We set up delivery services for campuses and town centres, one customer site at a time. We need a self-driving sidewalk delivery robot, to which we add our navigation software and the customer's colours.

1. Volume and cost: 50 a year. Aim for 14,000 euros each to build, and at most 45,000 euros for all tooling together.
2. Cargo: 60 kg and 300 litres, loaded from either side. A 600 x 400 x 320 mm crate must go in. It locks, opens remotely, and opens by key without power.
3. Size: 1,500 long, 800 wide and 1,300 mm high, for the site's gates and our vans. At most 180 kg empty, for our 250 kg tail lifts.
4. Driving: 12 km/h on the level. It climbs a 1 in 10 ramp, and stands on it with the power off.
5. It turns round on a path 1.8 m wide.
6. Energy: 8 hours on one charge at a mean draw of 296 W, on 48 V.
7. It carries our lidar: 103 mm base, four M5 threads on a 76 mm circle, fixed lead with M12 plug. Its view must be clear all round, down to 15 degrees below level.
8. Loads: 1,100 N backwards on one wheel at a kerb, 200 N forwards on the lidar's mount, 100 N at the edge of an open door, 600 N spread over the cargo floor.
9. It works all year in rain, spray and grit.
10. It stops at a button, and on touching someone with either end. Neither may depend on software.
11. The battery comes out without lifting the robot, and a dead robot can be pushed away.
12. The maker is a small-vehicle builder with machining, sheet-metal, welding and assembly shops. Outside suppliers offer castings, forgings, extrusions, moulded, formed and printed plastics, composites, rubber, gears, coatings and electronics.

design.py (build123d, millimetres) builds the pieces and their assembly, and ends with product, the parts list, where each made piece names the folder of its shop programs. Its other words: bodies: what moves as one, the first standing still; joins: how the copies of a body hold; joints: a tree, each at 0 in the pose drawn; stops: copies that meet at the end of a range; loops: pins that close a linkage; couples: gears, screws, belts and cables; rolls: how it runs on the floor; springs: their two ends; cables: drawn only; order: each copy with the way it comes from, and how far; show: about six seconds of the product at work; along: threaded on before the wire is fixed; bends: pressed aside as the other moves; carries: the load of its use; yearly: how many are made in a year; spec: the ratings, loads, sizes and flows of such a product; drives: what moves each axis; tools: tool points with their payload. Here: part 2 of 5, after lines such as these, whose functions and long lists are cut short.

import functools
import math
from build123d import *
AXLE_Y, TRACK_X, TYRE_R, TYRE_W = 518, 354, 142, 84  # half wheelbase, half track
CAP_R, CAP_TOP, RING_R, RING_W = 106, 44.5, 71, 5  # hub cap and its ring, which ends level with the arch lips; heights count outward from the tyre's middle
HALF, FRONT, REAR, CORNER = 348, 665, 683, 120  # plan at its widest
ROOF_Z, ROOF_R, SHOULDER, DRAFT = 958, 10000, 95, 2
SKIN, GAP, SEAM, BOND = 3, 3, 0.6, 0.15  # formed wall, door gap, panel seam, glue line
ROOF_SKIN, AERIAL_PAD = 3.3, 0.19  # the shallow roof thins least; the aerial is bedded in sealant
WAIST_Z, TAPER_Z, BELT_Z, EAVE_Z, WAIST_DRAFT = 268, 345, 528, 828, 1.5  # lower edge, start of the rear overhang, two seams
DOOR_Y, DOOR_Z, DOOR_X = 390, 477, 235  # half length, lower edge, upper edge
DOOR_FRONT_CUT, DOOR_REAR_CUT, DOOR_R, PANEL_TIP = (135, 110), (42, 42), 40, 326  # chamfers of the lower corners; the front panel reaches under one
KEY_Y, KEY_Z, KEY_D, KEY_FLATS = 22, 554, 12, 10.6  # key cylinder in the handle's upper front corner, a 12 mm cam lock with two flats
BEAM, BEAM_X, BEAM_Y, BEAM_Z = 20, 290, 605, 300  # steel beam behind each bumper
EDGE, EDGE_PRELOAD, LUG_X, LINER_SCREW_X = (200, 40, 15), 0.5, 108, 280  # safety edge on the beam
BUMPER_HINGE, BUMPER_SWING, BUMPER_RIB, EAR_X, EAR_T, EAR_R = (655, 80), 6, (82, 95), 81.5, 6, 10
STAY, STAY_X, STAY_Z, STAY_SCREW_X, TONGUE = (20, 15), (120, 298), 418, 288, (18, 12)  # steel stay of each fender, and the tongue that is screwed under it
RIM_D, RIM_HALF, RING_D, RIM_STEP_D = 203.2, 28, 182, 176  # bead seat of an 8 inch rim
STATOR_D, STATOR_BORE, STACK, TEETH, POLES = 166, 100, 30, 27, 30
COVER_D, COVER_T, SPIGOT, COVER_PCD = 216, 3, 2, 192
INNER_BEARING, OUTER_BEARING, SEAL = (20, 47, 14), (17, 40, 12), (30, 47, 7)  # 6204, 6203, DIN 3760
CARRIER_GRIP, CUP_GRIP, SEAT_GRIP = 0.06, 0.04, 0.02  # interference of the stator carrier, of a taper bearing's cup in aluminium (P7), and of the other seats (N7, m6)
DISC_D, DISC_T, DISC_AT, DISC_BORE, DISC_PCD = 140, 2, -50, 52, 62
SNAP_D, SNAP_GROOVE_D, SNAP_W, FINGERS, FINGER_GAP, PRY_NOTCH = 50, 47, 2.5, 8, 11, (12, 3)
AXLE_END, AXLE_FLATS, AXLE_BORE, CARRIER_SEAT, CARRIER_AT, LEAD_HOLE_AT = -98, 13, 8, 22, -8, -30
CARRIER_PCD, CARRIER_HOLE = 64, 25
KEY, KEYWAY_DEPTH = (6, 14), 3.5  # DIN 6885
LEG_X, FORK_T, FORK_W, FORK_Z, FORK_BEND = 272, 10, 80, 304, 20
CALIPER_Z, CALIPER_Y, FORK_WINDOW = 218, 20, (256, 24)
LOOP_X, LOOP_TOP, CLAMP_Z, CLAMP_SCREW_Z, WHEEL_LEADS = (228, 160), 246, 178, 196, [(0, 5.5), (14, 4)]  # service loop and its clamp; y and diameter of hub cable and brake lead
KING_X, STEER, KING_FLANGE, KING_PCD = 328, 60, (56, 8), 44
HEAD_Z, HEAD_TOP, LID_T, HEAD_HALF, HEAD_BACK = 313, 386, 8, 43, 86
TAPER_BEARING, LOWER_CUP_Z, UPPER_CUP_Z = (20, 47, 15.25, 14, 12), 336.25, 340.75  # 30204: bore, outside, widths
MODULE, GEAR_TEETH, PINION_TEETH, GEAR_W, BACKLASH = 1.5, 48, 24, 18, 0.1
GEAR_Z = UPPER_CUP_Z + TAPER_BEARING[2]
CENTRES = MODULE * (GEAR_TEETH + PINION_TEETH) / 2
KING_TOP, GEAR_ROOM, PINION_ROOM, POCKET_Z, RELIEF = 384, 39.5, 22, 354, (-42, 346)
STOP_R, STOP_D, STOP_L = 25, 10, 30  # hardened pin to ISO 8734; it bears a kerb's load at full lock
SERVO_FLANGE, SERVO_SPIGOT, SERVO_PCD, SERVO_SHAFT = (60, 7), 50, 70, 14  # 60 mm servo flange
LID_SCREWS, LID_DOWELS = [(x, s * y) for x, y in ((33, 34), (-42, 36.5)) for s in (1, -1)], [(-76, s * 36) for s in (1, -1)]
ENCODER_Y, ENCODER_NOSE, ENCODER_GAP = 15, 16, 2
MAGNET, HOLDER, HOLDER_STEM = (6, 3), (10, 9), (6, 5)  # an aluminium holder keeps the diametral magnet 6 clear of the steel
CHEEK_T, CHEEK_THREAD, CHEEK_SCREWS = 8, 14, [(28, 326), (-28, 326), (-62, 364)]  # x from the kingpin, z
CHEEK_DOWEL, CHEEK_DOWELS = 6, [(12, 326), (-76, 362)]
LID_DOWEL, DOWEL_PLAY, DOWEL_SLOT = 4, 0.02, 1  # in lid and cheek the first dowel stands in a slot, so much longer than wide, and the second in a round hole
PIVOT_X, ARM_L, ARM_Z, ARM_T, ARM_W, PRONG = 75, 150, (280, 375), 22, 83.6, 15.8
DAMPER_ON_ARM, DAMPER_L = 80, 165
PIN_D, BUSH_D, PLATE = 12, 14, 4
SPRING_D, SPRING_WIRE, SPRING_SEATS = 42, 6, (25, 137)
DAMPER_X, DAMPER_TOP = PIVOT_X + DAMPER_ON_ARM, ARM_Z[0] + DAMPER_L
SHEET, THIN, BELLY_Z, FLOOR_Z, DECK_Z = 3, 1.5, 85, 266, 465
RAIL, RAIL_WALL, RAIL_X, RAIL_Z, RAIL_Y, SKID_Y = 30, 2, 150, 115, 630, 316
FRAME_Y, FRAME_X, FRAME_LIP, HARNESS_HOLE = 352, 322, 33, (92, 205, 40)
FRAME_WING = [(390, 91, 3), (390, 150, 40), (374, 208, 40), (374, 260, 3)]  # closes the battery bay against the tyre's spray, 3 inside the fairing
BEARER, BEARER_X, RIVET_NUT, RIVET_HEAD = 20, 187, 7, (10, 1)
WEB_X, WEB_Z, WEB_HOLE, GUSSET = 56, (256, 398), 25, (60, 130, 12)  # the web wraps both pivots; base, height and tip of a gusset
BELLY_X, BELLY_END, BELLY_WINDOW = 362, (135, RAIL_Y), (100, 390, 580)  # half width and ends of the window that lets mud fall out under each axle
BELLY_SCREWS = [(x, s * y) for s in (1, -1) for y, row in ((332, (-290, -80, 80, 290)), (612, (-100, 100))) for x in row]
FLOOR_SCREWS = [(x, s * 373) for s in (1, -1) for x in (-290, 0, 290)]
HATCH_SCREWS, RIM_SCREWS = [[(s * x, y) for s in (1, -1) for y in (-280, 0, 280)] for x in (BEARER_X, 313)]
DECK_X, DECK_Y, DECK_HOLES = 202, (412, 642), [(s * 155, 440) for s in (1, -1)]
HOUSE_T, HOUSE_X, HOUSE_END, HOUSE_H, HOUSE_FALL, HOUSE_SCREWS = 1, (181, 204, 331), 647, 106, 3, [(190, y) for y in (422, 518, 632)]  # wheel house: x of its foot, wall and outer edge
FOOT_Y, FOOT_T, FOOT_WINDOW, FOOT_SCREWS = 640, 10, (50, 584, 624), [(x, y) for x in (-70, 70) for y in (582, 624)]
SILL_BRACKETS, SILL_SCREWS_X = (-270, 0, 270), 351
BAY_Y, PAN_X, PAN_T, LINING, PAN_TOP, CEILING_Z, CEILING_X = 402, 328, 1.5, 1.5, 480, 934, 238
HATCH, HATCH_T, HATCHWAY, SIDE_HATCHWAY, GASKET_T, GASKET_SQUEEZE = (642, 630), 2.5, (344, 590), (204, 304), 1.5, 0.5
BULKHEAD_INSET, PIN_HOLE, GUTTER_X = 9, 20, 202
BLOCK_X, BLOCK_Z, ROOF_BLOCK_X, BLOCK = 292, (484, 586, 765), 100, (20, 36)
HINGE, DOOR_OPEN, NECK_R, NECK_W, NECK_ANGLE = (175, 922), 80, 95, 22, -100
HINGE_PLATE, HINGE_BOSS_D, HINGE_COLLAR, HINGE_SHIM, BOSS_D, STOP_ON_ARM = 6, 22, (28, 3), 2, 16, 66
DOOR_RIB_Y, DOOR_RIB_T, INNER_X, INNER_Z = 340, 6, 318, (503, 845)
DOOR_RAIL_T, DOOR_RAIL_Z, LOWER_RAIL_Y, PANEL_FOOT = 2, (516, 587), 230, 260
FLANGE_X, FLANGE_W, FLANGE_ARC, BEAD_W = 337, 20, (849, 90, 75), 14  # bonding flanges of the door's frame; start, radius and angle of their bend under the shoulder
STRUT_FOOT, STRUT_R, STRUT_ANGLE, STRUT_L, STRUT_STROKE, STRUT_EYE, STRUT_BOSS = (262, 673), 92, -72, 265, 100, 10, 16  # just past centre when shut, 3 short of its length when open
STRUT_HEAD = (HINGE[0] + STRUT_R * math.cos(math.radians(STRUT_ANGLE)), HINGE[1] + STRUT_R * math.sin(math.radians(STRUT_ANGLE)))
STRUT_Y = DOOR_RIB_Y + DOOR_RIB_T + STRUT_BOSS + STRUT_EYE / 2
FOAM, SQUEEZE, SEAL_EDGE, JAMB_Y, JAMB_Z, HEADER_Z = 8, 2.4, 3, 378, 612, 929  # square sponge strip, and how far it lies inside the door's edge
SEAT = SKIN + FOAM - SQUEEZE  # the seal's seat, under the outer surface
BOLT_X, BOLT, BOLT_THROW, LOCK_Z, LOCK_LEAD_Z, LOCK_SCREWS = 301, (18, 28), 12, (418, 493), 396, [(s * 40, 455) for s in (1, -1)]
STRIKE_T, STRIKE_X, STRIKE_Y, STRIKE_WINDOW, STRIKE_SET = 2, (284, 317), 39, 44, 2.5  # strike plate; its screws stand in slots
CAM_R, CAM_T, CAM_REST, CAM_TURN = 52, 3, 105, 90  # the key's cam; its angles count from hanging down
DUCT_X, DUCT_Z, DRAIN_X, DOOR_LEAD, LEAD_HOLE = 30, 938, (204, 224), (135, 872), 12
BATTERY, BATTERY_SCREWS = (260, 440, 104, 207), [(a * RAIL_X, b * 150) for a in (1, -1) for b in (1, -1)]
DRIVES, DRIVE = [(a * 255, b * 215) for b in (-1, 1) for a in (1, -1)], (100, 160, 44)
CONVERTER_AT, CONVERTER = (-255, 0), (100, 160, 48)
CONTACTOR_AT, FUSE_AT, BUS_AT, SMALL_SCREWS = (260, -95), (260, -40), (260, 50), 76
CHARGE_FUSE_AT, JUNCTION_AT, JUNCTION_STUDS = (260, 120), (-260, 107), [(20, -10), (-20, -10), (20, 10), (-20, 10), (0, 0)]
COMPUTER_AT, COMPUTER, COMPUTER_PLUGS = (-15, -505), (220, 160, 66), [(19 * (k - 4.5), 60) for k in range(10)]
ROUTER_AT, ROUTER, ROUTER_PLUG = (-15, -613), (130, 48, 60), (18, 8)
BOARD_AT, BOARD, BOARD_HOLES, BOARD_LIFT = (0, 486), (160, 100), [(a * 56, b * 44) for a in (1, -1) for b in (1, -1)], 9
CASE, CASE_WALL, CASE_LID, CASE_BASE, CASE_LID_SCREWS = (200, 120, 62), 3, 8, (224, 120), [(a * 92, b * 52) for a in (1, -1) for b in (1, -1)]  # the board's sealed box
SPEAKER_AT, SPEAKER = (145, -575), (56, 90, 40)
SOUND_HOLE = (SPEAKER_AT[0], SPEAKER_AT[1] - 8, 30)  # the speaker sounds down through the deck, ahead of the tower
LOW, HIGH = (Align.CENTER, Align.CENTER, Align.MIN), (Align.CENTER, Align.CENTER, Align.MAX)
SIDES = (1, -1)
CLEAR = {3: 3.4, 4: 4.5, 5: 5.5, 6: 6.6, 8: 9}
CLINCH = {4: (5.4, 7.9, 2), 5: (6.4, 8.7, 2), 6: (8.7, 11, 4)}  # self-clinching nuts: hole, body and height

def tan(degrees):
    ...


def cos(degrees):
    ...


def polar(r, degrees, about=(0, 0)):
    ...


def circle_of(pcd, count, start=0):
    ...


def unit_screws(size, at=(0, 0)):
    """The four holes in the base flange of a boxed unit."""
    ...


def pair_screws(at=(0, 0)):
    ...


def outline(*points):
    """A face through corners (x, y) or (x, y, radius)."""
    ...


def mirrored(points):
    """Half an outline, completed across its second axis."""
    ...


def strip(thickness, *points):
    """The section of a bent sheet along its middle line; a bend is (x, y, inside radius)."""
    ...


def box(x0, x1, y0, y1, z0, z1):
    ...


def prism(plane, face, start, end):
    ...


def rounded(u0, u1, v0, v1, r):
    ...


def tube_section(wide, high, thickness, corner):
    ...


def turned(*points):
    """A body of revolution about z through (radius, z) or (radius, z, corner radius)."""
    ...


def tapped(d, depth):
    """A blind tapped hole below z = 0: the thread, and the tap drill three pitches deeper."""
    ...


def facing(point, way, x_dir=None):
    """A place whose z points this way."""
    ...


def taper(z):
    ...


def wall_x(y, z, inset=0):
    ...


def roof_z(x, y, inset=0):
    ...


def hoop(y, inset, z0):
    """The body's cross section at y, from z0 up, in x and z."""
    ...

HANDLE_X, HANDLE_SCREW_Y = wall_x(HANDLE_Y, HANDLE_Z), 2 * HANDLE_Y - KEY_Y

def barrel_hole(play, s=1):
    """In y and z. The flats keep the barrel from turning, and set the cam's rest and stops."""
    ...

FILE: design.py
def make_hub_cap():
    """Snaps over the boss of the outer motor cover on eight narrow fingers; their ramps let go at a pull of about 80 N."""
    foot, groove, middle, wall_ = RIM_HALF + COVER_T, CAP_TOP - 3, CAP_TOP + 1.5, 2.5
    r0, r1 = RING_R - RING_W / 2 - 0.2, RING_R + RING_W / 2 + 0.2
    with BuildPart() as cap:
        with BuildSketch(Plane.XZ):
            with BuildLine():
                Polyline((CAP_R - wall_, 34.4), (CAP_R - wall_, foot), (CAP_R, foot), (CAP_R, 36))
                RadiusArc((CAP_R, 36), (r1 + 2, CAP_TOP), -70)
                Polyline((r1 + 2, CAP_TOP), (r1, CAP_TOP), (r1, groove), (r0, groove), (r0, CAP_TOP), (r0 - 2, CAP_TOP))
                TangentArc((0, middle), (r0 - 2, CAP_TOP), tangent=(1, 0))
                Line((0, middle), (0, middle - wall_))
                TangentArc((0, middle - wall_), (r0 - 4, groove - 1), tangent=(1, 0))
                Polyline((r0 - 4, groove - 1), (r0 - 1, groove - wall_), (r1 + 2, groove - wall_), (r1 + 5, groove - 1))
                RadiusArc((r1 + 5, groove - 1), (CAP_R - wall_, 34.4), 70)
            make_face()
        revolve(axis=Axis.Z)
        r = SNAP_D / 2 + 0.1
        add(turned((r, CAP_TOP), (r, foot + SNAP_W + 3.2), (r - 0.9, foot + SNAP_W + 1.4), (r - 0.9, foot + 2.4), (r + 0.4, foot + 0.3), (r + 1.2, foot + 0.3), (r + 1.2, CAP_TOP)))
        with Locations((0, 0, foot)):
            with PolarLocations(r, FINGERS):
                Box(12, FINGER_GAP, 11.5, align=LOW, mode=Mode.SUBTRACT)
            with PolarLocations(CAP_R, 2):
                Box(10, *PRY_NOTCH, align=LOW, mode=Mode.SUBTRACT)  # for a hook
    return cap.part


def make_cap_ring():
    with BuildPart() as ring:
        with Locations((0, 0, CAP_TOP - 3)):
            Cylinder(RING_R + RING_W / 2, 4.5, align=LOW)
            Cylinder(RING_R - RING_W / 2, 4.5, align=LOW, mode=Mode.SUBTRACT)
        fillet(ring.faces().sort_by(Axis.Z)[-1].edges(), 1.2)
    return ring.part


# ================================================================ Chassis: S355, welded and powder coated.
def make_rail():
    with BuildPart() as rail:
        with BuildSketch(Plane.XZ):
            add(tube_section(RAIL, RAIL, RAIL_WALL, 4))
        extrude(amount=RAIL_Y, both=True)
        with Locations(*[(0, y, RAIL / 2) for x, y in BATTERY_SCREWS[:2]]):
            Hole(RIVET_NUT / 2, RAIL_WALL + 1)
    return rail.part


def make_bearer():
    with BuildPart() as bearer:
        with BuildSketch(Plane.XZ):
            add(tube_section(BEARER, BEARER, THIN, 3))
        extrude(amount=FRAME_Y, both=True)
        with Locations(*[(0, y, BEARER / 2) for x, y in HATCH_SCREWS[:3]]):
            Hole(RIVET_NUT / 2, THIN + 1)
    return bearer.part


def make_bumper_beam():
    with BuildPart() as beam:
        with BuildSketch(Plane.YZ):
            add(tube_section(BEAM, BEAM, THIN, 3))
        extrude(amount=BEAM_X, both=True)
        for x, d in ((LUG_X, RIVET_NUT), (LINER_SCREW_X, 4.8)):
            with Locations(*[facing((s * x, 0, -BEAM / 2), (0, 0, -1)) for s in SIDES]):
                Hole(d / 2, THIN + 1)
    return beam.part


POST_L = BEAM_Z - BEAM / 2 - RAIL_Z - RAIL / 2
STAY_Y = HEAD_HALF + PLATE + STAY[0] / 2  # from the axle


def make_beam_post():
    """Stands on a rail, under the bumper's beam."""
    with BuildPart() as post:
        with BuildSketch():
            add(tube_section(BEAM, BEAM, THIN, 3))
        extrude(amount=POST_L)
    return post.part


def make_bumper_ear():
    """Welded on the end plate, and tapped for one of the bumper's pivots."""
    (y, z), root = BUMPER_HINGE, RAIL_Y + THIN
    with BuildPart() as ear:
        with BuildSketch(Plane.YZ):
            add(outline((root, BELLY_Z + 5), (y - 6, z - EAR_R, 8), (y + EAR_R, z - EAR_R, EAR_R), (y + EAR_R, z + 5, EAR_R), (root + 6, RAIL_Z + 7), (root, RAIL_Z + 7)))
            with Locations(BUMPER_HINGE):
                Circle(3, mode=Mode.SUBTRACT)
        extrude(amount=EAR_T / 2, both=True)
    return ear.part


def make_fender_stay():
    with BuildPart() as stay:
        with BuildSketch(Plane.YZ.offset(STAY_X[0])):
            add(tube_section(*STAY, THIN, 2.5))
        extrude(amount=STAY_X[1] - STAY_X[0])
        with Locations(facing((STAY_SCREW_X, 0, -STAY[1] / 2), (0, 0, -1))):
            Hole(RIVET_NUT / 2, THIN + 1)
    return stay.part


SKID = RAIL_Z - RAIL / 2 - BELLY_Z


def make_skid():
    """Aluminium, welded on the belly pan under a rail: a kerb's load passes through it into the rail, beside the battery."""
    with BuildPart() as skid:
        with BuildSketch(Plane.XZ):
            add(tube_section(SKID, SKID, THIN, 2))
        extrude(amount=SKID_Y, both=True)
    return skid.part


FRAME_LINE = [(FRAME_Y + THIN - FRAME_LIP, BELLY_Z + THIN / 2), (FRAME_Y + THIN / 2, BELLY_Z + THIN / 2, THIN), (FRAME_Y + THIN / 2, FLOOR_Z - THIN / 2, THIN), (FRAME_Y + FRAME_LIP, FLOOR_Z - THIN / 2)]
END_LINE = [(RAIL_Y - 30, BELLY_Z + THIN / 2), (RAIL_Y + THIN / 2, BELLY_Z + THIN / 2, THIN), (RAIL_Y + THIN / 2, RAIL_Z + RAIL / 2 + 5)]


def make_bay_frame():
    """Z section across the battery bay; the rails pass through it."""
    with BuildPart() as frame:
        with BuildSketch(Plane.YZ):
            add(strip(THIN, *FRAME_LINE))
        extrude(amount=FRAME_X, both=True)
        add(prism(Plane.XZ, outline(*mirrored(FRAME_WING)), -FRAME_Y - THIN, -FRAME_Y))
        with BuildSketch(Plane.XZ.offset(-FRAME_Y - THIN / 2)):
            with Locations(*[(s * RAIL_X, RAIL_Z) for s in SIDES]):
                RectangleRounded(RAIL + 0.4, RAIL + 0.4, 4)
            with Locations(*[(s * HARNESS_HOLE[0], HARNESS_HOLE[1]) for s in SIDES]):
                Circle(HARNESS_HOLE[2] / 2)
        extrude(amount=THIN, both=True, mode=Mode.SUBTRACT)
        with Locations(*[(*at, BELLY_Z + THIN) for at in BELLY_SCREWS[:4]]):
            Hole(CLINCH[5][0] / 2, THIN)
        with Locations(*[(*at, FLOOR_Z) for at in FLOOR_SCREWS[:3]]):
            Hole(CLINCH[6][0] / 2, THIN)
    return frame.part


def make_end_plate():
    """Caps the rails, and carries the tongue of the belly pan and the bumper's ears."""
    with BuildPart() as plate:
        with BuildSketch(Plane.YZ):
            add(strip(THIN, *END_LINE))
        extrude(amount=RAIL_X + RAIL / 2 + 5, both=True)
        with Locations(*[(*at, BELLY_Z + THIN) for at in BELLY_SCREWS[4:6]]):
            Hole(CLINCH[5][0] / 2, THIN)
        with Locations(*[facing((s * RAIL_X, RAIL_Y + THIN, RAIL_Z), (0, 1, 0)) for s in SIDES]):
            Hole(3, THIN)  # vents the rails
    return plate.part


TOWER_PIVOTS = [(s * x, z) for s in SIDES for x, z in ((PIVOT_X, ARM_Z[0]), (PIVOT_X, ARM_Z[1]), (DAMPER_X, DAMPER_TOP))]


def make_tower():
    """Two of these stand at each axle and carry the wishbones and dampers."""
    foot = RAIL_Z + RAIL / 2
    with BuildPart() as tower:
        with BuildSketch(Plane.XZ):
            add(outline(*mirrored([(RAIL_X + 12, foot), (RAIL_X + 12, foot + 40, 20), (PIVOT_X + 24, ARM_Z[0] - 10, 60), (PIVOT_X + 24, ARM_Z[1] + 5, 40),
                                   (DAMPER_X + 20, DAMPER_TOP - 16, 12), (DAMPER_X + 20, DECK_Z)])))
            add(outline(*mirrored([(132, foot + 18, 10), (89, WEB_Z[0] - 10, 12)])), mode=Mode.SUBTRACT)
            add(outline(*mirrored([(WEB_X - 8, WEB_Z[0] + 10, 12), (WEB_X - 8, WEB_Z[1] + 8, 12), (104, 445, 6)])), mode=Mode.SUBTRACT)
            with Locations(*TOWER_PIVOTS):
                Circle(PIN_D / 2, mode=Mode.SUBTRACT)
        extrude(amount=PLATE / 2, both=True)
    return tower.part


WEB_LINE = [(RAIL_X, RAIL_Z + RAIL / 2 + 0.5), (PIVOT_X + 20, WEB_Z[0], THIN), (WEB_X, WEB_Z[0], THIN), (WEB_X, WEB_Z[1], THIN), (PIVOT_X + 17, WEB_Z[1])]
WEB_SLOPE = Vector(WEB_LINE[1][0] - WEB_LINE[0][0], 0, WEB_LINE[1][1] - WEB_LINE[0][1]).normalized()
WEB_PORT = facing(Vector(WEB_LINE[0][0], 0, WEB_LINE[0][1]) + WEB_SLOPE * 35, (WEB_SLOPE.Z, 0, -WEB_SLOPE.X), (0, 1, 0))  # the wheel's cables leave here


def make_tower_web():
    """Joins an axle's two towers into a box, against braking and kerbs."""
    with BuildPart() as web:
        with BuildSketch(Plane.XZ):
            add(strip(THIN, *WEB_LINE))
        extrude(amount=HEAD_HALF, both=True)
        with Locations(WEB_PORT):
            Cylinder(WEB_HOLE / 2, 2 * THIN, mode=Mode.SUBTRACT)
    return web.part


def make_gusset():
    """Props a bay frame on a rail, or the rear deck under the mast."""
    base, high, tip = GUSSET
    with BuildPart() as gusset:
        with BuildSketch(Plane.YZ):
            Polygon((0, 0), (base, 0), (base, tip / 2), (tip, high), (0, high), align=None)
        extrude(amount=THIN / 2, both=True)
    return gusset.part


def deck(way, thickness, holes):
    """A plate on the towers, whose edges the wheel houses stiffen; holes are (x, y, diameter)."""
    with BuildPart() as tray:
        add(prism(Plane.XY, rounded(-DECK_X, DECK_X, way * DECK_Y[0], way * DECK_Y[1], 4), DECK_Z, DECK_Z + thickness))
        for x, y, d in [*holes, *[(x, way * y, HARNESS_HOLE[2]) for x, y in DECK_HOLES]]:
            with Locations((x, y, DECK_Z + thickness)):
                Hole(d / 2, thickness)
    return tray.part


FRONT_DECK_SCREWS = [*unit_screws(COMPUTER, COMPUTER_AT), *unit_screws(ROUTER, ROUTER_AT), *unit_screws(SPEAKER, SPEAKER_AT)]
CASE_SCREWS = unit_screws(CASE_BASE, BOARD_AT)
FRONT_NUTS, REAR_NUTS = [[*screws, *[(s * x, way * y) for s in SIDES for x, y in HOUSE_SCREWS]] for screws, way in ((FRONT_DECK_SCREWS, -1), (CASE_SCREWS, 1))]
BELLY_UNIT_SCREWS = [*[p for at in DRIVES for p in unit_screws(DRIVE, at)], *unit_screws(CONVERTER, CONVERTER_AT),
                     *[p for at in (CONTACTOR_AT, FUSE_AT, BUS_AT, CHARGE_FUSE_AT, JUNCTION_AT) for p in pair_screws(at)]]
LUG_SCREWS, LINER_SCREWS = [[(a * b * x, b * BEAM_Y) for b in SIDES for a in SIDES] for x in (LUG_X, LINER_SCREW_X)]
BRACKET_SCREWS = [(s * SILL_SCREWS_X, y + k * 9) for s in SIDES for y in SILL_BRACKETS for k in SIDES]


def make_front_deck():
    with BuildPart() as tray:
        add(deck(-1, THIN, [SOUND_HOLE, *[(*at, CLINCH[4][0]) for at in FRONT_NUTS]]))
    return tray.part


def make_rear_deck():
    with BuildPart() as tray:
        add(deck(1, SHEET, [*[(*at, CLINCH[4][0]) for at in REAR_NUTS], *[(*at, CLINCH[6][0]) for at in FOOT_SCREWS]]))
    return tray.part


HOUSE_LINE = [(HOUSE_X[0], HOUSE_T / 2), (HOUSE_X[1], HOUSE_T / 2, HOUSE_T), (HOUSE_X[1], HOUSE_H, HOUSE_T), (HOUSE_X[2], HOUSE_H - (HOUSE_X[2] - HOUSE_X[1]) * tan(HOUSE_FALL))]


@functools.cache
def make_wheel_house_a():
    """Aluminium; it stands on a deck and walls wheel and steering head off from the electronics. Its top sheds water outward."""
    with BuildPart() as house:
        add(prism(Plane.XZ, strip(HOUSE_T, *HOUSE_LINE), -HOUSE_END, -DECK_Y[0]))
        add(prism(Plane.XY, outline((0, 0), (HOUSE_X[2], 0), (HOUSE_X[2], HOUSE_END, CORNER - 8), (0, HOUSE_END)), -1, HOUSE_H + 1), mode=Mode.INTERSECT)
        with Locations(*[(*at, HOUSE_T) for at in HOUSE_SCREWS]):
            Hole(CLEAR[4] / 2, HOUSE_T)
    return house.part


def make_wheel_house_b():
    with BuildPart() as house:
        add(make_wheel_house_a().mirror(Plane.XZ))
    return house.part


def make_belly_pan():
    """Aluminium; it spreads the heat of the drives."""
    quarter = [(BELLY_X, FRAME_Y + SHEET, 8), (BELLY_END[0] + 30, FRAME_Y + SHEET, 25), (*BELLY_END, 10)]
    with BuildPart() as pan:
        with BuildSketch(Plane.XY.offset(BELLY_Z)):
            add(outline(*mirrored([*[(x, -y, r) for x, y, r in quarter[::-1]], *quarter])))
            for places, d in ((BELLY_SCREWS, CLEAR[5]), (BRACKET_SCREWS, 4.8), (BELLY_UNIT_SCREWS, CLINCH[4][0])):
                with Locations(*places):
                    Circle(d / 2, mode=Mode.SUBTRACT)
            half, near, far = BELLY_WINDOW
            add([rounded(-half, half, s * near, s * far, 30) for s in SIDES], mode=Mode.SUBTRACT)
        extrude(amount=-SHEET)
    return pan.part


# ================================================================ Suspension.
ARM_HOLES, ARM_WINDOWS = [(0, BUSH_D), (DAMPER_ON_ARM, PIN_D), (ARM_L, BUSH_D)], [(-21, 18), (34, 122), (136, ARM_L + 21)]


def make_wishbone():
    """H frame with its inner pivot on the y axis; the damper passes through its window."""
    inner = ARM_W / 2 - PRONG
    with BuildPart() as arm:
        with BuildSketch():
            with Locations((ARM_L / 2, 0)):
                RectangleRounded(ARM_L + ARM_T, ARM_W, 1)
            for x0, x1 in ARM_WINDOWS:
                with Locations(((x0 + x1) / 2, 0)):
                    RectangleRounded(x1 - x0, 2 * inner, 7, mode=Mode.SUBTRACT)
        extrude(amount=ARM_T / 2, both=True)
        for x, d in ARM_HOLES:
            with Locations(*[facing((x, s * ARM_W / 2, 0), (0, s, 0)) for s in SIDES]):
                CounterSinkHole(d / 2, d / 2 + 0.7, ARM_W / 2, 90)
    return arm.part


PIVOT_GRIP, CHEEK_GRIP, DAMPER_GRIP = [wide + 0.5 for wide in (2 * (HEAD_HALF + PLATE), 2 * (HEAD_HALF + CHEEK_T), ARM_W)]
PIN_HEAD, PIN_PLAY, CLIP = (17, 3), 0.04, (10, 1.25)  # groove to DIN 6799


def pin_profile(grip):
    r, groove = (PIN_D - PIN_PLAY) / 2, CLIP[0] / 2
    return [(0, PIN_HEAD[1]), (PIN_HEAD[0] / 2 - 0.5, PIN_HEAD[1]), (PIN_HEAD[0] / 2, PIN_HEAD[1] - 0.5), (PIN_HEAD[0] / 2, 0), (r, 0), (r, -grip), (groove, -grip),
            (groove, -grip - CLIP[1]), (r, -grip - CLIP[1]), (r, -grip - 4), (r - 1, -grip - 5), (0, -grip - 5)]


def make_pivot_pin():
    with BuildPart() as pin:
        with BuildSketch(Plane.XZ):
            Polygon(*pin_profile(PIVOT_GRIP), align=None)
        revolve(axis=Axis.Z)
    return pin.part


def make_cheek_pin():
    with BuildPart() as pin:
        with BuildSketch(Plane.XZ):
            Polygon(*pin_profile(CHEEK_GRIP), align=None)
        revolve(axis=Axis.Z)
    return pin.part


def make_damper_pin():
    with BuildPart() as pin:
        with BuildSketch(Plane.XZ):
            Polygon(*pin_profile(DAMPER_GRIP), align=None)
        revolve(axis=Axis.Z)
    return pin.part


def make_coil_spring():
    with BuildPart() as spring:
        Cylinder(SPRING_D / 2, SPRING_SEATS[1] - SPRING_SEATS[0], align=LOW)
        Hole(SPRING_D / 2 - SPRING_WIRE)
    return spring.part


# ================================================================ Steering head, about the kingpin's axis.
CHEEK_PIVOTS = [(PIVOT_X + ARM_L - KING_X, z) for z in ARM_Z]
SERVO_SCREWS = [polar(SERVO_PCD / 2, 45 + 90 * k, (-CENTRES, 0)) for k in range(4)]
ENCODER_SCREWS = [(0, s * ENCODER_Y) for s in SIDES]
STOP_SWEEP, STOP_GROOVE = STEER + 3, (STOP_D + 1, 4.5)


def head_plan():
    return outline((HEAD_HALF, -HEAD_HALF, 8), (HEAD_HALF, HEAD_HALF, 8), (-HEAD_BACK, HEAD_HALF, 4), (-HEAD_BACK, -HEAD_HALF, 4))


def gear_room():
    with BuildSketch() as room:
        Circle(GEAR_ROOM)
        with Locations((-CENTRES, 0)):
            Circle(PINION_ROOM)
        fillet(room.vertices().filter_by(lambda v: abs(v.Y) > 1), 5)
    return room.face()


def make_steering_housing():
    od = TAPER_BEARING[1] - CUP_GRIP
    with BuildPart() as housing:
        add(prism(Plane.XY, head_plan(), HEAD_Z, HEAD_TOP))
        add(box(-100, RELIEF[0], -50, 50, 300, RELIEF[1]), mode=Mode.SUBTRACT)
        add(prism(Plane.XY, gear_room(), POCKET_Z, HEAD_TOP), mode=Mode.SUBTRACT)
        add(turned((0, HEAD_Z), (od / 2 + 0.6, HEAD_Z), (od / 2, HEAD_Z + 0.6), (od / 2, LOWER_CUP_Z), (od / 2 - 3, LOWER_CUP_Z), (od / 2 - 3, UPPER_CUP_Z),
                   (od / 2, UPPER_CUP_Z), (od / 2, POCKET_Z - 0.6), (od / 2 + 0.6, POCKET_Z), (0, POCKET_Z)), mode=Mode.SUBTRACT)
        with Locations(*[(*at, HEAD_TOP) for at in LID_SCREWS]):
            add(tapped(5, 10), mode=Mode.SUBTRACT)
        with Locations(*[(*at, HEAD_TOP) for at in LID_DOWELS]):
            add(turned((0, 0), (2, 0), (2, -8), (1.9, -8), (1.9, -9), (0, -9.7)), mode=Mode.SUBTRACT)
        with Locations(*[facing((x, s * HEAD_HALF, z), (0, s, 0)) for x, z in CHEEK_SCREWS for s in SIDES]):
            add(tapped(6, CHEEK_THREAD), mode=Mode.SUBTRACT)
        with Locations(*[facing((x, s * HEAD_HALF, z), (0, s, 0)) for x, z in CHEEK_DOWELS for s in SIDES]):
            add(turned((0, 0), (CHEEK_DOWEL / 2, 0), (CHEEK_DOWEL / 2, -CHEEK_T - 1), (0, -CHEEK_T - 2)), mode=Mode.SUBTRACT)
    return housing.part


def stop_groove():
    with BuildSketch() as groove:
        SlotArc(Edge.make_circle(STOP_R, start_angle=-STOP_SWEEP, end_angle=STOP_SWEEP), STOP_GROOVE[0])
    return groove.face()


def dowel_slot(dowels, d):
    """The slot of the first dowel points at the second."""
    (x0, y0), (x1, y1) = dowels
    with BuildSketch() as slot:
        with Locations((x0, y0)):
            SlotOverall(d + DOWEL_PLAY + DOWEL_SLOT, d + DOWEL_PLAY, rotation=math.degrees(math.atan2(y1 - y0, x1 - x0)))
    return slot.face()

def make_steering_lid():
    with BuildPart() as lid:
        with BuildSketch():
            add(head_plan())
            for places, d in (([(-CENTRES, 0)], SERVO_SPIGOT), ([(0, 0)], ENCODER_NOSE), (LID_SCREWS, CLEAR[5]), (LID_DOWELS[1:], LID_DOWEL + DOWEL_PLAY), (SERVO_SCREWS, 5), (ENCODER_SCREWS, 3)):
                with Locations(*places):
                    Circle(d / 2, mode=Mode.SUBTRACT)
            add(dowel_slot(LID_DOWELS, LID_DOWEL), mode=Mode.SUBTRACT)
        extrude(amount=LID_T)
        extrude(stop_groove(), STOP_GROOVE[1], dir=(0, 0, 1), mode=Mode.SUBTRACT)
    return lid.part


def make_cheek():
    (x, low), (_, high) = CHEEK_PIVOTS
    with BuildPart() as cheek:
        with BuildSketch(Plane.XZ):
            add(outline((39, HEAD_Z + 1, 8), (39, 340, 8), (-62, 378, 40), (x - 16, high + 22, 14), (x - 16, low - 16, 14), (x + 20, low - 16, 14), (x + 38, HEAD_Z + 1, 15)))
            with Locations(*CHEEK_PIVOTS):
                Circle(PIN_D / 2, mode=Mode.SUBTRACT)
            with Locations(*CHEEK_SCREWS):
                Circle(CLEAR[6] / 2, mode=Mode.SUBTRACT)
            with Locations(CHEEK_DOWELS[1]):
                Circle((CHEEK_DOWEL + DOWEL_PLAY) / 2, mode=Mode.SUBTRACT)
            add(dowel_slot(CHEEK_DOWELS, CHEEK_DOWEL), mode=Mode.SUBTRACT)
        extrude(amount=CHEEK_T / 2, both=True)
    return cheek.part


KING_PILOT = (20, 6)
KING_SEAT, KING_NUT = LOWER_CUP_Z - TAPER_BEARING[2] - FORK_Z, GEAR_Z + GEAR_W - FORK_Z  # heights over the fork
KING_KEY = GEAR_Z - FORK_Z + 1 + KEY[1] / 2
KING_PROFILE = [(0, -KING_PILOT[1]), (9.5, -KING_PILOT[1]), (9.97, 0.5 - KING_PILOT[1]), (9.97, 0), (KING_FLANGE[0] / 2, 0), (KING_FLANGE[0] / 2, KING_FLANGE[1]), (SEAL[0] / 2, KING_FLANGE[1]),
                (SEAL[0] / 2, KING_SEAT - 1), (SEAL[0] / 2 - 0.5, KING_SEAT), (10 + SEAT_GRIP / 2, KING_SEAT), (10 + SEAT_GRIP / 2, KING_NUT - 2.5), (9.5, KING_NUT - 2), (6.85, KING_NUT - 2), (6.85, KING_NUT + 0.5),
                (8, KING_NUT + 0.5), (8, KING_TOP - FORK_Z - 1), (7, KING_TOP - FORK_Z), (0, KING_TOP - FORK_Z)]


def make_kingpin():
    with BuildPart() as pin:
        with BuildSketch(Plane.XZ):
            Polygon(*KING_PROFILE, align=None)
        revolve(axis=Axis.Z)
        with Locations(*[(*at, KING_FLANGE[1]) for at in circle_of(KING_PCD, 4, 45)]):
            Hole(3, KING_FLANGE[1])
        with Locations((0, 0, KING_TOP - FORK_Z)):
            Hole(HOLDER_STEM[0] / 2 + 0.05, HOLDER_STEM[1] + 0.5)
        for s in SIDES:  # two keys share a kerb's load at full lock
            with BuildSketch(Plane.YZ.offset(s * (10 - KEYWAY_DEPTH))):
                with Locations((0, KING_KEY)):
                    SlotOverall(KEY[1], KEY[0], rotation=90)
            extrude(amount=s * 5, mode=Mode.SUBTRACT)
    return pin.part


HOLDER_PROFILE = [(0, -HOLDER_STEM[1]), (HOLDER_STEM[0] / 2 - 0.5, -HOLDER_STEM[1]), (HOLDER_STEM[0] / 2, 0.5 - HOLDER_STEM[1]), (HOLDER_STEM[0] / 2, 0), (HOLDER[0] / 2, 0), (HOLDER[0] / 2, HOLDER[1]),
                  (MAGNET[0] / 2 + 0.05, HOLDER[1]), (MAGNET[0] / 2 + 0.05, HOLDER[1] - MAGNET[1]), (0, HOLDER[1] - MAGNET[1])]


def make_magnet_holder():
    with BuildPart() as holder:
        with BuildSketch(Plane.XZ):
            Polygon(*HOLDER_PROFILE, align=None)
        revolve(axis=Axis.Z)
    return holder.part


def gear_face(teeth):
    """Involute spur gear, 20 degrees, with a tooth on +x."""
    pitch = MODULE * teeth / 2
    base, root, tip = pitch * cos(20), pitch - 1.25 * MODULE, pitch + MODULE
    involute = lambda r: tan(a := math.degrees(math.acos(min(base / r, 1)))) - math.radians(a)
    half = lambda r: math.degrees((math.pi * MODULE / 2 - BACKLASH) / (2 * pitch) + involute(pitch) - involute(r))
    start, edges = max(base, root + 0.3), []
    for k in range(teeth):
        at = lambda r, s, k=k: polar(r, 360 * k / teeth + s * half(max(r, start)))
        edges += [Edge.make_line(at(root, -1), at(start, -1)), Edge.make_three_point_arc(at(start, -1), at(pitch, -1), at(tip, -1)), Edge.make_line(at(tip, -1), at(tip, 1)),
                  Edge.make_three_point_arc(at(tip, 1), at(pitch, 1), at(start, 1)), Edge.make_line(at(start, 1), at(root, 1)), Edge.make_line(at(root, 1), at(root, -1, k + 1))]
    return Face(Wire(edges))


GEAR_BORE, GEAR_HOLES, GEAR_HOLE = 20.04, [circle_of(44, 6)[k] for k in (1, 2, 4, 5)], 14  # none behind the stop pin or the second key
PINION_BORE = SERVO_SHAFT + 0.03  # F7: it slides on the servo's keyed shaft by hand, with room for retaining compound
GEAR_KEYWAY, PINION_KEYWAY = (KEY[0], 12.8), (5, 9.3)  # width, and depth from the axis


def make_steering_gear():
    with BuildPart() as gear:
        with BuildSketch():
            add(gear_face(GEAR_TEETH))
            Rectangle(2 * GEAR_KEYWAY[1], GEAR_KEYWAY[0], mode=Mode.SUBTRACT)
            with Locations((STOP_R, 0)):
                Circle((STOP_D - SEAT_GRIP) / 2, mode=Mode.SUBTRACT)
            with Locations(*GEAR_HOLES):
                Circle(GEAR_HOLE / 2, mode=Mode.SUBTRACT)
        extrude(amount=GEAR_W)
        add(turned((0, 0), (10.5, 0), (GEAR_BORE / 2, 0.5), (GEAR_BORE / 2, GEAR_W - 0.5), (10.5, GEAR_W), (0, GEAR_W)), mode=Mode.SUBTRACT)
    return gear.part


def make_steering_pinion():
    r = PINION_BORE / 2
    with BuildPart() as pinion:
        with BuildSketch():
            add(gear_face(PINION_TEETH))
            Rectangle(PINION_KEYWAY[1], PINION_KEYWAY[0], align=(Align.MIN, Align.CENTER), mode=Mode.SUBTRACT)
        extrude(amount=GEAR_W)
        add(turned((0, 0), (r + 0.5, 0), (r, 0.5), (r, GEAR_W - 0.5), (r + 0.5, GEAR_W), (0, GEAR_W)), mode=Mode.SUBTRACT)
    return pinion.part


def axle_section(play=0):
    with BuildSketch() as section:
        Circle(8 + play)
        Rectangle(AXLE_FLATS + 2 * play, 30, mode=Mode.INTERSECT)
    return section.face()


LEG_AT = LEG_X - KING_X + FORK_T / 2
FORK_LINE = [(LEG_AT, TYRE_R - 28), (LEG_AT, FORK_Z - FORK_T / 2, FORK_BEND), (34, FORK_Z - FORK_T / 2)]


def make_fork():
    """One leg of 10 mm plate, bent over the tyre; its origin is on the floor under the kingpin."""
    x, w = LEG_AT, FORK_W / 2
    with BuildPart() as fork:
        with BuildSketch(Plane.XZ):
            add(strip(FORK_T, *FORK_LINE))
        extrude(amount=w, both=True)
        add(prism(Plane.YZ, outline(*mirrored([(24, TYRE_R - 28, 20), (w, CALIPER_Z + 10, 100), (w, FORK_Z + 1)])), -80, 50), mode=Mode.INTERSECT)
        add(prism(Plane.XY, outline((-80, -w), (34, -w, 34), (34, w, 34), (-80, w)), 0, FORK_Z + 1), mode=Mode.INTERSECT)
        add(prism(Plane.YZ, Pos(0, TYRE_R) * axle_section(0.15), x - FORK_T, x + FORK_T), mode=Mode.SUBTRACT)
        with Locations(*[facing((x, s * CALIPER_Y, CALIPER_Z), (1, 0, 0)) for s in SIDES]):
            Cylinder(CLEAR[6] / 2, 2 * FORK_T, mode=Mode.SUBTRACT)
        for z, d in (FORK_WINDOW, (CLAMP_SCREW_Z, 5)):
            with Locations(facing((x, 0, z), (1, 0, 0))):
                Cylinder(d / 2, 2 * FORK_T, mode=Mode.SUBTRACT)
        with Locations((0, 0, FORK_Z)):
            CounterSinkHole(KING_PILOT[0] / 2, KING_PILOT[0] / 2 + 0.6, FORK_T, 90)
            with Locations(*circle_of(KING_PCD, 4, 45)):
                Hole(CLEAR[6] / 2, FORK_T)
    return fork.part


# ================================================================ Hub motor, about its axle
LEG_FACE, WEB = LEG_X + FORK_T - TRACK_X, RIM_HALF - SPIGOT
INNER_AT, OUTER_END, AXLE_KEY = -WEB - INNER_BEARING[2], WEB + OUTER_BEARING[2], 3
AXLE_PROFILE = [(AXLE_BORE / 2, AXLE_END), (7, AXLE_END), (8, AXLE_END + 1), (8, LEG_FACE + 1), (9.5, LEG_FACE + 1), (10, LEG_FACE + 1.5), (10, -WEB), (13.5, -WEB), (13.5, CARRIER_AT),
                ((CARRIER_SEAT + CARRIER_GRIP) / 2, CARRIER_AT), ((CARRIER_SEAT + CARRIER_GRIP) / 2, WEB - 0.5), (CARRIER_SEAT / 2 - 0.5, WEB), (8.5, WEB), (8.5, OUTER_END - 0.5), (8, OUTER_END), (0, OUTER_END),
                (0, LEAD_HOLE_AT + 6.5), (AXLE_BORE / 2, LEAD_HOLE_AT + 5)]


def make_axle():
    with BuildPart() as axle:
        with BuildSketch(Plane.XZ):
            Polygon(*AXLE_PROFILE, align=None)
        revolve(axis=Axis.Z)
        for s in SIDES:
            add(box(-10, 10, s * AXLE_FLATS / 2, s * 10, AXLE_END, LEG_FACE + 1), mode=Mode.SUBTRACT)
        with Locations(facing((0, 0, LEAD_HOLE_AT), (0, 1, 1))):
            Cylinder(AXLE_BORE / 2 - 0.25, 25, align=LOW, mode=Mode.SUBTRACT)  # the leads leave here
        with BuildSketch(Plane.XZ.offset(KEYWAY_DEPTH - CARRIER_SEAT / 2)):
            with Locations((0, AXLE_KEY)):
                SlotOverall(KEY[1], KEY[0], rotation=90)
        extrude(amount=-5, mode=Mode.SUBTRACT)
    return axle.part


SLEEVE_PROFILE = [(10.03, LEG_FACE), (14, LEG_FACE), (SEAL[0] / 2, LEG_FACE + 1), (SEAL[0] / 2, INNER_AT - 2), (14, INNER_AT), (10.03, INNER_AT)]


def make_seal_sleeve():
    with BuildPart() as sleeve:
        with BuildSketch(Plane.XZ):
            Polygon(*SLEEVE_PROFILE, align=None)
        revolve(axis=Axis.Z)
    return sleeve.part


CARRIER_PROFILE = [(CARRIER_SEAT / 2, CARRIER_AT + 0.5), (CARRIER_SEAT / 2 + 0.5, CARRIER_AT), (STATOR_BORE / 2 - 0.8, CARRIER_AT), (STATOR_BORE / 2 - 0.03, CARRIER_AT + 0.8),
                   (STATOR_BORE / 2 - 0.03, STACK / 2), (STATOR_BORE / 2 + 2, STACK / 2), (STATOR_BORE / 2 + 2, STACK / 2 + 2), (CARRIER_SEAT / 2, STACK / 2 + 2)]
CARRIER_KEYWAY = (KEY[0], CARRIER_SEAT / 2 + 2.8)


def make_stator_carrier():
    with BuildPart() as carrier:
        with BuildSketch(Plane.XZ):
            Polygon(*CARRIER_PROFILE, align=None)
        revolve(axis=Axis.Z)
        with BuildSketch():
            with Locations(*circle_of(CARRIER_PCD, 6, 30)):
                Circle(CARRIER_HOLE / 2)
            Rectangle(CARRIER_KEYWAY[1], CARRIER_KEYWAY[0], align=(Align.MIN, Align.CENTER))
        extrude(amount=STACK, both=True, mode=Mode.SUBTRACT)
    return carrier.part


RIM_PROFILE = [(RING_D / 2 + 0.5, -RIM_HALF), (RIM_D / 2 - 1, -RIM_HALF), (RIM_D / 2, 1 - RIM_HALF), (RIM_D / 2, RIM_HALF - 1), (RIM_D / 2 - 1, RIM_HALF), (RIM_STEP_D / 2, RIM_HALF),
               (RIM_STEP_D / 2, STACK / 2 + 1), (RING_D / 2, STACK / 2 + 1), (RING_D / 2, 0.5 - RIM_HALF)]
COVER_SCREWS = circle_of(COVER_PCD, 6)


def make_rim():
    with BuildPart() as rim:
        with BuildSketch(Plane.XZ):
            Polygon(*RIM_PROFILE, align=None)
        revolve(axis=Axis.Z)
        with Locations(*[facing((*at, s * RIM_HALF), (0, 0, s)) for at in COVER_SCREWS for s in SIDES]):
            add(tapped(4, 11), mode=Mode.SUBTRACT)
    return rim.part


COVER_FACE, SEAL_AT = RIM_HALF + COVER_T, INNER_AT - 2.5
INNER_SEAT, OUTER_SEAT = (INNER_BEARING[1] - SEAT_GRIP) / 2, (OUTER_BEARING[1] - SEAT_GRIP) / 2
INNER_COVER_PROFILE = [(INNER_BEARING[1] / 2 + 0.5, -WEB), (RING_D / 2 - 0.5, -WEB), (RING_D / 2 - 0.03, -WEB - 0.5), (RING_D / 2 - 0.03, -RIM_HALF), (COVER_D / 2, -RIM_HALF), (COVER_D / 2, -COVER_FACE),
                       (44, -COVER_FACE), (37, -COVER_FACE - 7), (37, DISC_AT), (DISC_BORE / 2 - 0.1, DISC_AT), (DISC_BORE / 2 - 0.1, DISC_AT - DISC_T), (SEAL[1] / 2 + 0.5, DISC_AT - DISC_T),
                       (SEAL[1] / 2, DISC_AT - DISC_T + 1), (SEAL[1] / 2, SEAL_AT), (20.5, SEAL_AT), (20.5, INNER_AT), (INNER_SEAT, INNER_AT), (INNER_SEAT, -WEB - 0.5)]
OUTER_COVER_PROFILE = [(OUTER_BEARING[1] / 2 + 0.5, WEB), (RIM_STEP_D / 2 - 0.5, WEB), (RIM_STEP_D / 2 - 0.03, WEB + 0.5), (RIM_STEP_D / 2 - 0.03, RIM_HALF), (COVER_D / 2, RIM_HALF), (COVER_D / 2, COVER_FACE),
                       (SNAP_GROOVE_D / 2, COVER_FACE), (SNAP_GROOVE_D / 2, COVER_FACE + SNAP_W), (SNAP_D / 2, COVER_FACE + SNAP_W + 3), (SNAP_D / 2, OUTER_END + 3), (SNAP_D / 2 - 1.2, OUTER_END + 4), (0, OUTER_END + 4),
                       (0, OUTER_END + 1.5), (17, OUTER_END + 1.5), (17, OUTER_END + 0.1), (OUTER_SEAT, OUTER_END + 0.1), (OUTER_SEAT, WEB + 0.5)]
DISC_SCREWS = circle_of(DISC_PCD, 6)


def make_inner_cover():
    with BuildPart() as cover:
        with BuildSketch(Plane.XZ):
            Polygon(*INNER_COVER_PROFILE, align=None)
        revolve(axis=Axis.Z)
        with Locations(*COVER_SCREWS):
            Hole(CLEAR[4] / 2)
        with Locations(*[facing((*at, DISC_AT), (0, 0, -1)) for at in DISC_SCREWS]):
            add(tapped(4, 10), mode=Mode.SUBTRACT)
    return cover.part


def make_outer_cover():
    with BuildPart() as cover:
        with BuildSketch(Plane.XZ):
            Polygon(*OUTER_COVER_PROFILE, align=None)
        revolve(axis=Axis.Z)
        with Locations(*COVER_SCREWS):
            Hole(CLEAR[4] / 2)
    return cover.part


def make_brake_disc():
    with BuildPart() as disc:
        with BuildSketch():
            Circle(DISC_D / 2)
            Circle(DISC_BORE / 2, mode=Mode.SUBTRACT)
            for places, d in ((DISC_SCREWS, CLEAR[4]), (circle_of(88, 12, 15), 11), (circle_of(122, 18), 5)):
                with Locations(*places):
                    Circle(d / 2, mode=Mode.SUBTRACT)
        extrude(amount=DISC_T)
    return disc.part


# ================================================================ Cargo box: aluminium, welded.
PAN_LINE = mirrored([(PAN_T / 2 - PAN_X, PAN_TOP), (PAN_T / 2 - PAN_X, FLOOR_Z + PAN_T / 2, 3)])


def hatchways():
    """One over the battery, and one each side over the drives and the switchgear."""
    (wide, long), (near, far) = HATCHWAY, SIDE_HATCHWAY
    return [rounded(x0, x1, -long / 2, long / 2, 10) for x0, x1 in ((-wide / 2, wide / 2), (near, far), (-far, -near))]


def make_cargo_pan():
    with BuildPart() as pan:
        with BuildSketch(Plane.XZ):
            add(strip(PAN_T, *PAN_LINE))
        extrude(amount=BAY_Y, both=True)
        with BuildSketch(Plane.XY.offset(FLOOR_Z + PAN_T / 2)):
            add(hatchways())
            for places, d in ((HATCH_SCREWS, RIVET_HEAD[0] + 1), (RIM_SCREWS, CLINCH[5][0]), (FLOOR_SCREWS, CLEAR[6])):
                with Locations(*places):
                    Circle(d / 2)
        extrude(amount=PAN_T, both=True, mode=Mode.SUBTRACT)
        with BuildSketch(Plane.YZ):
            with Locations(*LOCK_SCREWS):
                Circle(CLINCH[4][0] / 2)
            with Locations((0, LOCK_LEAD_Z)):
                Circle(LEAD_HOLE / 2)
        extrude(amount=PAN_X, both=True, mode=Mode.SUBTRACT)
    return pan.part


def hatch_face():
    with BuildSketch() as face:
        RectangleRounded(*HATCH, 12)
        with Locations(*HATCH_SCREWS, *RIM_SCREWS):
            Circle(CLEAR[5] / 2, mode=Mode.SUBTRACT)
    return face.face()


def make_battery_hatch():
    with BuildPart() as hatch:
        extrude(hatch_face(), HATCH_T)
    return hatch.part


def make_hatch_gasket():
    """Closed-cell sponge, drawn at its free height."""
    with BuildPart() as gasket:
        with BuildSketch():
            add(hatch_face())
            add(hatchways(), mode=Mode.SUBTRACT)
        extrude(amount=GASKET_T)
    return gasket.part


def wall_blocks(way, heights):
    """Places of the bonded blocks at one end; the waist's follow its draft."""
    return [Pos(0, way * (BAY_Y + PAN_T), z) * Rot(0, 0 if s > 0 else 180, 0) * Rot(0 if way > 0 else 180, 0, 0) * Pos(BLOCK_X - taper(z), 0, 0) * Rot(0, s * way * WAIST_DRAFT * (z < BELT_Z), 0) for z in heights for s in SIDES]


def roof_blocks(way):
    reach = wall_x(BAY_Y + PAN_T + BLOCK[0], BELT_Z, SKIN + BOND) - BLOCK_X
    return [Pos(s * ROOF_BLOCK_X, way * (BAY_Y + PAN_T), roof_z(ROOF_BLOCK_X, BAY_Y + PAN_T + BLOCK[0], ROOF_SKIN + BOND) - reach) * Rot(0, s * math.degrees(ROOF_BLOCK_X / ROOF_R) - 90, 0) * Rot(0 if way > 0 else 180, 0, 0) for s in SIDES]


STOP_ASIDE = (NECK_W + BOSS_D) / 2
DOOR_STOP = polar(STOP_ASIDE, NECK_ANGLE + DOOR_OPEN + 90, polar(STOP_ON_ARM, NECK_ANGLE + DOOR_OPEN, HINGE))  # the gooseneck's arm meets it
PLATE_BACK = BAY_Y + PAN_T + HINGE_PLATE  # bosses and stops pass through bulkhead and hinge plate, and end here


def bulkhead_face():
    with BuildSketch() as face:
        add(hoop(BAY_Y + PAN_T, BULKHEAD_INSET, FLOOR_Z))
        with Locations(*[(p.position.X, p.position.Z) for p in [*wall_blocks(1, BLOCK_Z), *roof_blocks(1)]]):
            Circle(CLEAR[5] / 2, mode=Mode.SUBTRACT)
        with Locations(*TOWER_PIVOTS):  # the suspension's pins are drawn out through these
            Circle(PIN_HOLE / 2, mode=Mode.SUBTRACT)
        for (x, z), d in ((HINGE, HINGE_BOSS_D + 0.4), (DOOR_STOP, BOSS_D + 0.4), (STRUT_FOOT, BOSS_D + 0.4), (STRUT_HEAD, LEAD_HOLE), (DOOR_LEAD, LEAD_HOLE)):
            with Locations((x, z), (-x, z)):
                Circle(d / 2, mode=Mode.SUBTRACT)
        add(outline(*mirrored([(DUCT_X, DUCT_Z), (DUCT_X, ROOF_Z)])), mode=Mode.SUBTRACT)  # cable duct over the ceiling
        with Locations(*[(s * sum(DRAIN_X) / 2, CEILING_Z + LINING) for s in SIDES]):  # the gutters drain here, outside the wheel houses
            Rectangle(DRAIN_X[1] - DRAIN_X[0], 20, align=(Align.CENTER, Align.MIN), mode=Mode.SUBTRACT)
    return face.face()


def make_bulkhead():
    with BuildPart() as bulkhead:
        with BuildSketch(Plane.XZ):
            add(bulkhead_face())
        extrude(amount=-PAN_T)
    return bulkhead.part


def make_hinge_plate():
    """Backs the bulkhead under the hinge, the stop and the strut's foot."""
    (x, z), (foot_x, foot_z) = HINGE, STRUT_FOOT
    with BuildPart() as plate:
        with BuildSketch(Plane.XZ):
            add(bulkhead_face())
            add(outline((x - 20, ROOF_Z), (x - 20, z - 20, 12), (x + 52, z - 42, 20), (foot_x - 17, foot_z - 17, 12), (foot_x + 17, foot_z - 17, 12), (x + 90, ROOF_Z)), mode=Mode.INTERSECT)
        extrude(amount=HINGE_PLATE / 2, both=True)
    return plate.part


def make_ceiling():
    with BuildPart() as ceiling:
        with BuildSketch():
            Rectangle(2 * CEILING_X, 2 * BAY_Y)
        extrude(amount=LINING)
    return ceiling.part


def bowed(half, back, edge):
    """A face between the straight line y = back and an arc through y = edge(x)."""
    with BuildSketch() as sketch:
        with BuildLine():
            ThreePointArc(*[(x, edge(x)) for x in (-half, 0, half)])
            Polyline((half, edge(half)), (half, back), (-half, back), (-half, edge(half)))
        make_face()
    return sketch.face()


SIDEWAYS = Plane((0, 0, 0), x_dir=(0, -1, 0), z_dir=(0, 0, 1))  # its y is the robot's x
SILL_TOP, HEADER_X = PAN_TOP + FOAM, CEILING_X + FOAM


def make_sill():
    """Sill, haunches, jambs and header make a closed seat for the door's seal."""
    with BuildPart() as sill:
        with BuildSketch(SIDEWAYS):
            add(bowed(BAY_Y, PAN_X - PAN_T, lambda y: wall_x(y, BELT_Z, SEAT)))
        extrude(amount=FOAM)
    return sill.part


def make_header():
    with BuildPart() as header:
        with BuildSketch(Plane.YZ):
            add(bowed(BAY_Y, HEADER_Z, lambda y: roof_z(CEILING_X + FOAM / 2, y, SEAT)))
        extrude(amount=FOAM)
    return header.part


def make_gutter_wall():
    """With the header it makes a gutter under the door's upper gap, and keeps the cable duct dry."""
    with BuildPart() as gutter:
        with BuildSketch(Plane.YZ):
            add(bowed(BAY_Y, CEILING_Z + LINING, lambda y: roof_z(GUTTER_X, y, ROOF_SKIN + 2)))
        extrude(amount=-LINING)
    return gutter.part


HAUNCH_Y, SEAL_Y = 240, DOOR_Y - SEAL_EDGE - FOAM / 2
JAMB_X, JAMB_END = wall_x(SEAL_Y, BELT_Z, SEAT + PAN_T / 2), roof_z(HEADER_X, SEAL_Y, SEAT + PAN_T / 2)
JAMB_LINE = [(JAMB_X, JAMB_Z), (JAMB_X, JAMB_END - (JAMB_X - HEADER_X) * HEADER_X / ROOF_R, 86), (HEADER_X, JAMB_END)]


def make_haunch():
    """Lies behind the door's cut corner; its x counts from the bulkhead."""
    (long, high), toe = DOOR_FRONT_CUT, SILL_TOP + 6
    heel, wide = BAY_Y - DOOR_Y + long, BAY_Y - JAMB_Y
    with BuildPart() as haunch:
        with BuildSketch():
            add(outline((0, SILL_TOP), (BAY_Y - HAUNCH_Y, SILL_TOP), (BAY_Y - HAUNCH_Y, toe), (heel, toe), (wide, toe + (heel - wide) * high / long, 28), (wide, JAMB_Z), (0, JAMB_Z)))
        extrude(amount=PAN_T / 2, both=True)
    return haunch.part


def make_jamb():
    with BuildPart() as jamb:
        with BuildSketch(Plane.XZ):
            add(strip(PAN_T, *JAMB_LINE))
        extrude(amount=(BAY_Y - JAMB_Y) / 2, both=True)
    return jamb.part


HINGE_SHOULDER, HINGE_BOSS_L, FOOT_BOSS = 30, PLATE_BACK - DOOR_RIB_Y - DOOR_RIB_T - HINGE_SHIM - 1.5, PLATE_BACK - STRUT_Y - STRUT_EYE / 2
HINGE_SEAT = HINGE_SHOULDER - 2 * HINGE_SHIM - 2  # shims take up 2.5 each way at either end of the door
HINGE_BOSS_PROFILE = [(5.5, 0), (HINGE_BOSS_D / 2 - 0.5, 0), (HINGE_BOSS_D / 2, 0.5), (HINGE_BOSS_D / 2, HINGE_BOSS_L), (HINGE_COLLAR[0] / 2, HINGE_BOSS_L), (HINGE_COLLAR[0] / 2, HINGE_BOSS_L + HINGE_COLLAR[1]),
                      (7, HINGE_BOSS_L + HINGE_COLLAR[1]), (7, HINGE_SEAT), (5, HINGE_SEAT), (5, 0.5)]
STOP_LENGTH, BOSS_THREAD = PLATE_BACK - DOOR_RIB_Y + 1, 11


def make_hinge_boss():
    """Its collar squares it on the hinge plate; the seats of a door's two bushes are reamed in line after welding."""
    with BuildPart() as boss:
        with BuildSketch(Plane.XZ):
            Polygon(*HINGE_BOSS_PROFILE, align=None)
        revolve(axis=Axis.Z)
    return boss.part


def tapped_boss(length):
    with BuildPart() as boss:
        Cylinder(BOSS_D / 2, length, align=HIGH)
        chamfer(boss.edges().sort_by(Axis.Z)[-1], 1)
        add(tapped(5, BOSS_THREAD), mode=Mode.SUBTRACT)
    return boss.part


def make_strut_boss():
    return tapped_boss(STRUT_BOSS)


def make_foot_boss():
    return tapped_boss(FOOT_BOSS)


def make_door_stop():
    with BuildPart() as stop:
        Cylinder(BOSS_D / 2, STOP_LENGTH, align=HIGH)
    return stop.part


# ================================================================ Door frame, drawn for the left door.
def flange_line(inset):
    """Up the door's side and round its shoulder, so far inside the bonding face."""
    (z, radius, angle), end = FLANGE_ARC, HINGE[0] + NECK_R - NECK_W / 2
    corner = (FLANGE_X - inset, z + (radius + DOOR_RAIL_T - inset) * tan(angle / 2))
    return [(corner[0], DOOR_RAIL_Z[1] + FLANGE_W), (*corner, radius + DOOR_RAIL_T * (inset == 0)), (end, corner[1] + (corner[0] - end) / tan(angle))]


def make_door_rib():
    """Carries a bonding flange, and ends in the gooseneck of the hinge."""
    r0, r1, middle, (_, corner, end) = NECK_R - NECK_W / 2, NECK_R + NECK_W / 2, NECK_ANGLE / 2, flange_line(DOOR_RAIL_T)
    with BuildPart() as rib:
        with BuildSketch(Plane.XZ) as side:
            add(outline((INNER_X, 575), (corner[0], 575), corner, end, (end[0] - 8, end[1]), (end[0] - 8, 900), (INNER_X, 880, 45)))
            with Locations(HINGE):
                Circle(r0, mode=Mode.SUBTRACT)
            add(Face(Wire([Edge.make_three_point_arc(*[polar(r1, a, HINGE) for a in (NECK_ANGLE, middle, 0)]), Edge.make_line(polar(r1, 0, HINGE), polar(r0, 0, HINGE)),
                           Edge.make_three_point_arc(*[polar(r0, a, HINGE) for a in (0, middle, NECK_ANGLE)]), Edge.make_line(polar(r0, NECK_ANGLE, HINGE), polar(r1, NECK_ANGLE, HINGE))])))
            SlotCenterPoint(polar(NECK_R / 2, NECK_ANGLE, HINGE), HINGE, NECK_W)
            fillet(side.vertices().sort_by_distance((*polar(r0, NECK_ANGLE + 8, HINGE), 0))[0], 6)
            with Locations(HINGE):
                Circle(3, mode=Mode.SUBTRACT)
        extrude(amount=DOOR_RIB_T / 2, both=True)
    return rib.part


def make_rib_flange():
    with BuildPart() as flange:
        with BuildSketch(Plane.XZ):
            add(strip(DOOR_RAIL_T, *flange_line(DOOR_RAIL_T / 2)))
        extrude(amount=FLANGE_W / 2, both=True)
    return flange.part


STRIKE_SCREWS = [(BOLT_X, s * STRIKE_Y) for s in SIDES]
PANEL_LINE = [(BOLT_X - 14, INNER_Z[0] + LINING / 2), (INNER_X - LINING / 2, INNER_Z[0] + LINING / 2, 2), (INNER_X - LINING / 2, INNER_Z[1])]


def make_door_panel():
    """The door's inner wall; the strike plate is screwed under a notch in its bottom flange. Its holes suit either door."""
    y = DOOR_RIB_Y + DOOR_RIB_T
    with BuildPart() as panel:
        with BuildSketch(Plane.XZ):
            add(strip(LINING, *PANEL_LINE))
        extrude(amount=y, both=True)
        add(prism(Plane.YZ, outline(*mirrored([(PANEL_FOOT, INNER_Z[0] - 1), (PANEL_FOOT, INNER_Z[0] + 14), (y, 585), (y, INNER_Z[1] + 1)])), 250, 350), mode=Mode.INTERSECT)
        with BuildSketch(Plane.XY.offset(INNER_Z[0])):
            add(rounded(STRIKE_X[0] - 5, BOLT_X + BOLT[0] / 2 + 3, -STRIKE_WINDOW / 2 - 4, STRIKE_WINDOW / 2 + 4, 3))
            with Locations(*STRIKE_SCREWS):
                Circle(CLINCH[4][0] / 2)
        extrude(amount=2, both=True, mode=Mode.SUBTRACT)
        add([prism(Plane.YZ, barrel_hole(0.15, s), INNER_X - LINING, INNER_X) for s in SIDES], mode=Mode.SUBTRACT)
        with Locations(*[facing((INNER_X, s * HANDLE_SCREW_Y, KEY_Z), (1, 0, 0)) for s in SIDES]):
            Hole(2.4, LINING)
    return panel.part


def make_strike_plate():
    with BuildPart() as strike:
        with BuildSketch():
            add(rounded(*STRIKE_X, -STRIKE_Y - 8, STRIKE_Y + 8, 4))
            add(rounded(BOLT_X - BOLT[0] / 2 - 0.3, BOLT_X + BOLT[0] / 2 + 2, -STRIKE_WINDOW / 2, STRIKE_WINDOW / 2, 2), mode=Mode.SUBTRACT)
            with Locations(*STRIKE_SCREWS):
                SlotCenterToCenter(2 * STRIKE_SET, CLEAR[4], mode=Mode.SUBTRACT)
        extrude(amount=STRIKE_T)
    return strike.part


def make_key_cam():
    """A quarter turn of the key wipes it over the bolt's flat, and presses the bolt out of the strike without power."""
    with BuildPart() as cam:
        with BuildSketch():
            Circle(8)
            Polygon((0, -8), (CAM_R, -4), (CAM_R, 4), (0, 8), align=None)
            with Locations((CAM_R, 0)):
                Circle(4)
            Rectangle(5.7, 5.7, mode=Mode.SUBTRACT)
        extrude(amount=CAM_T)
    return cam.part


def rail_line(z, way):
    x = FLANGE_X - DOOR_RAIL_T / 2
    return [(INNER_X, z), (x, z, DOOR_RAIL_T), (x, z + way * FLANGE_W)]
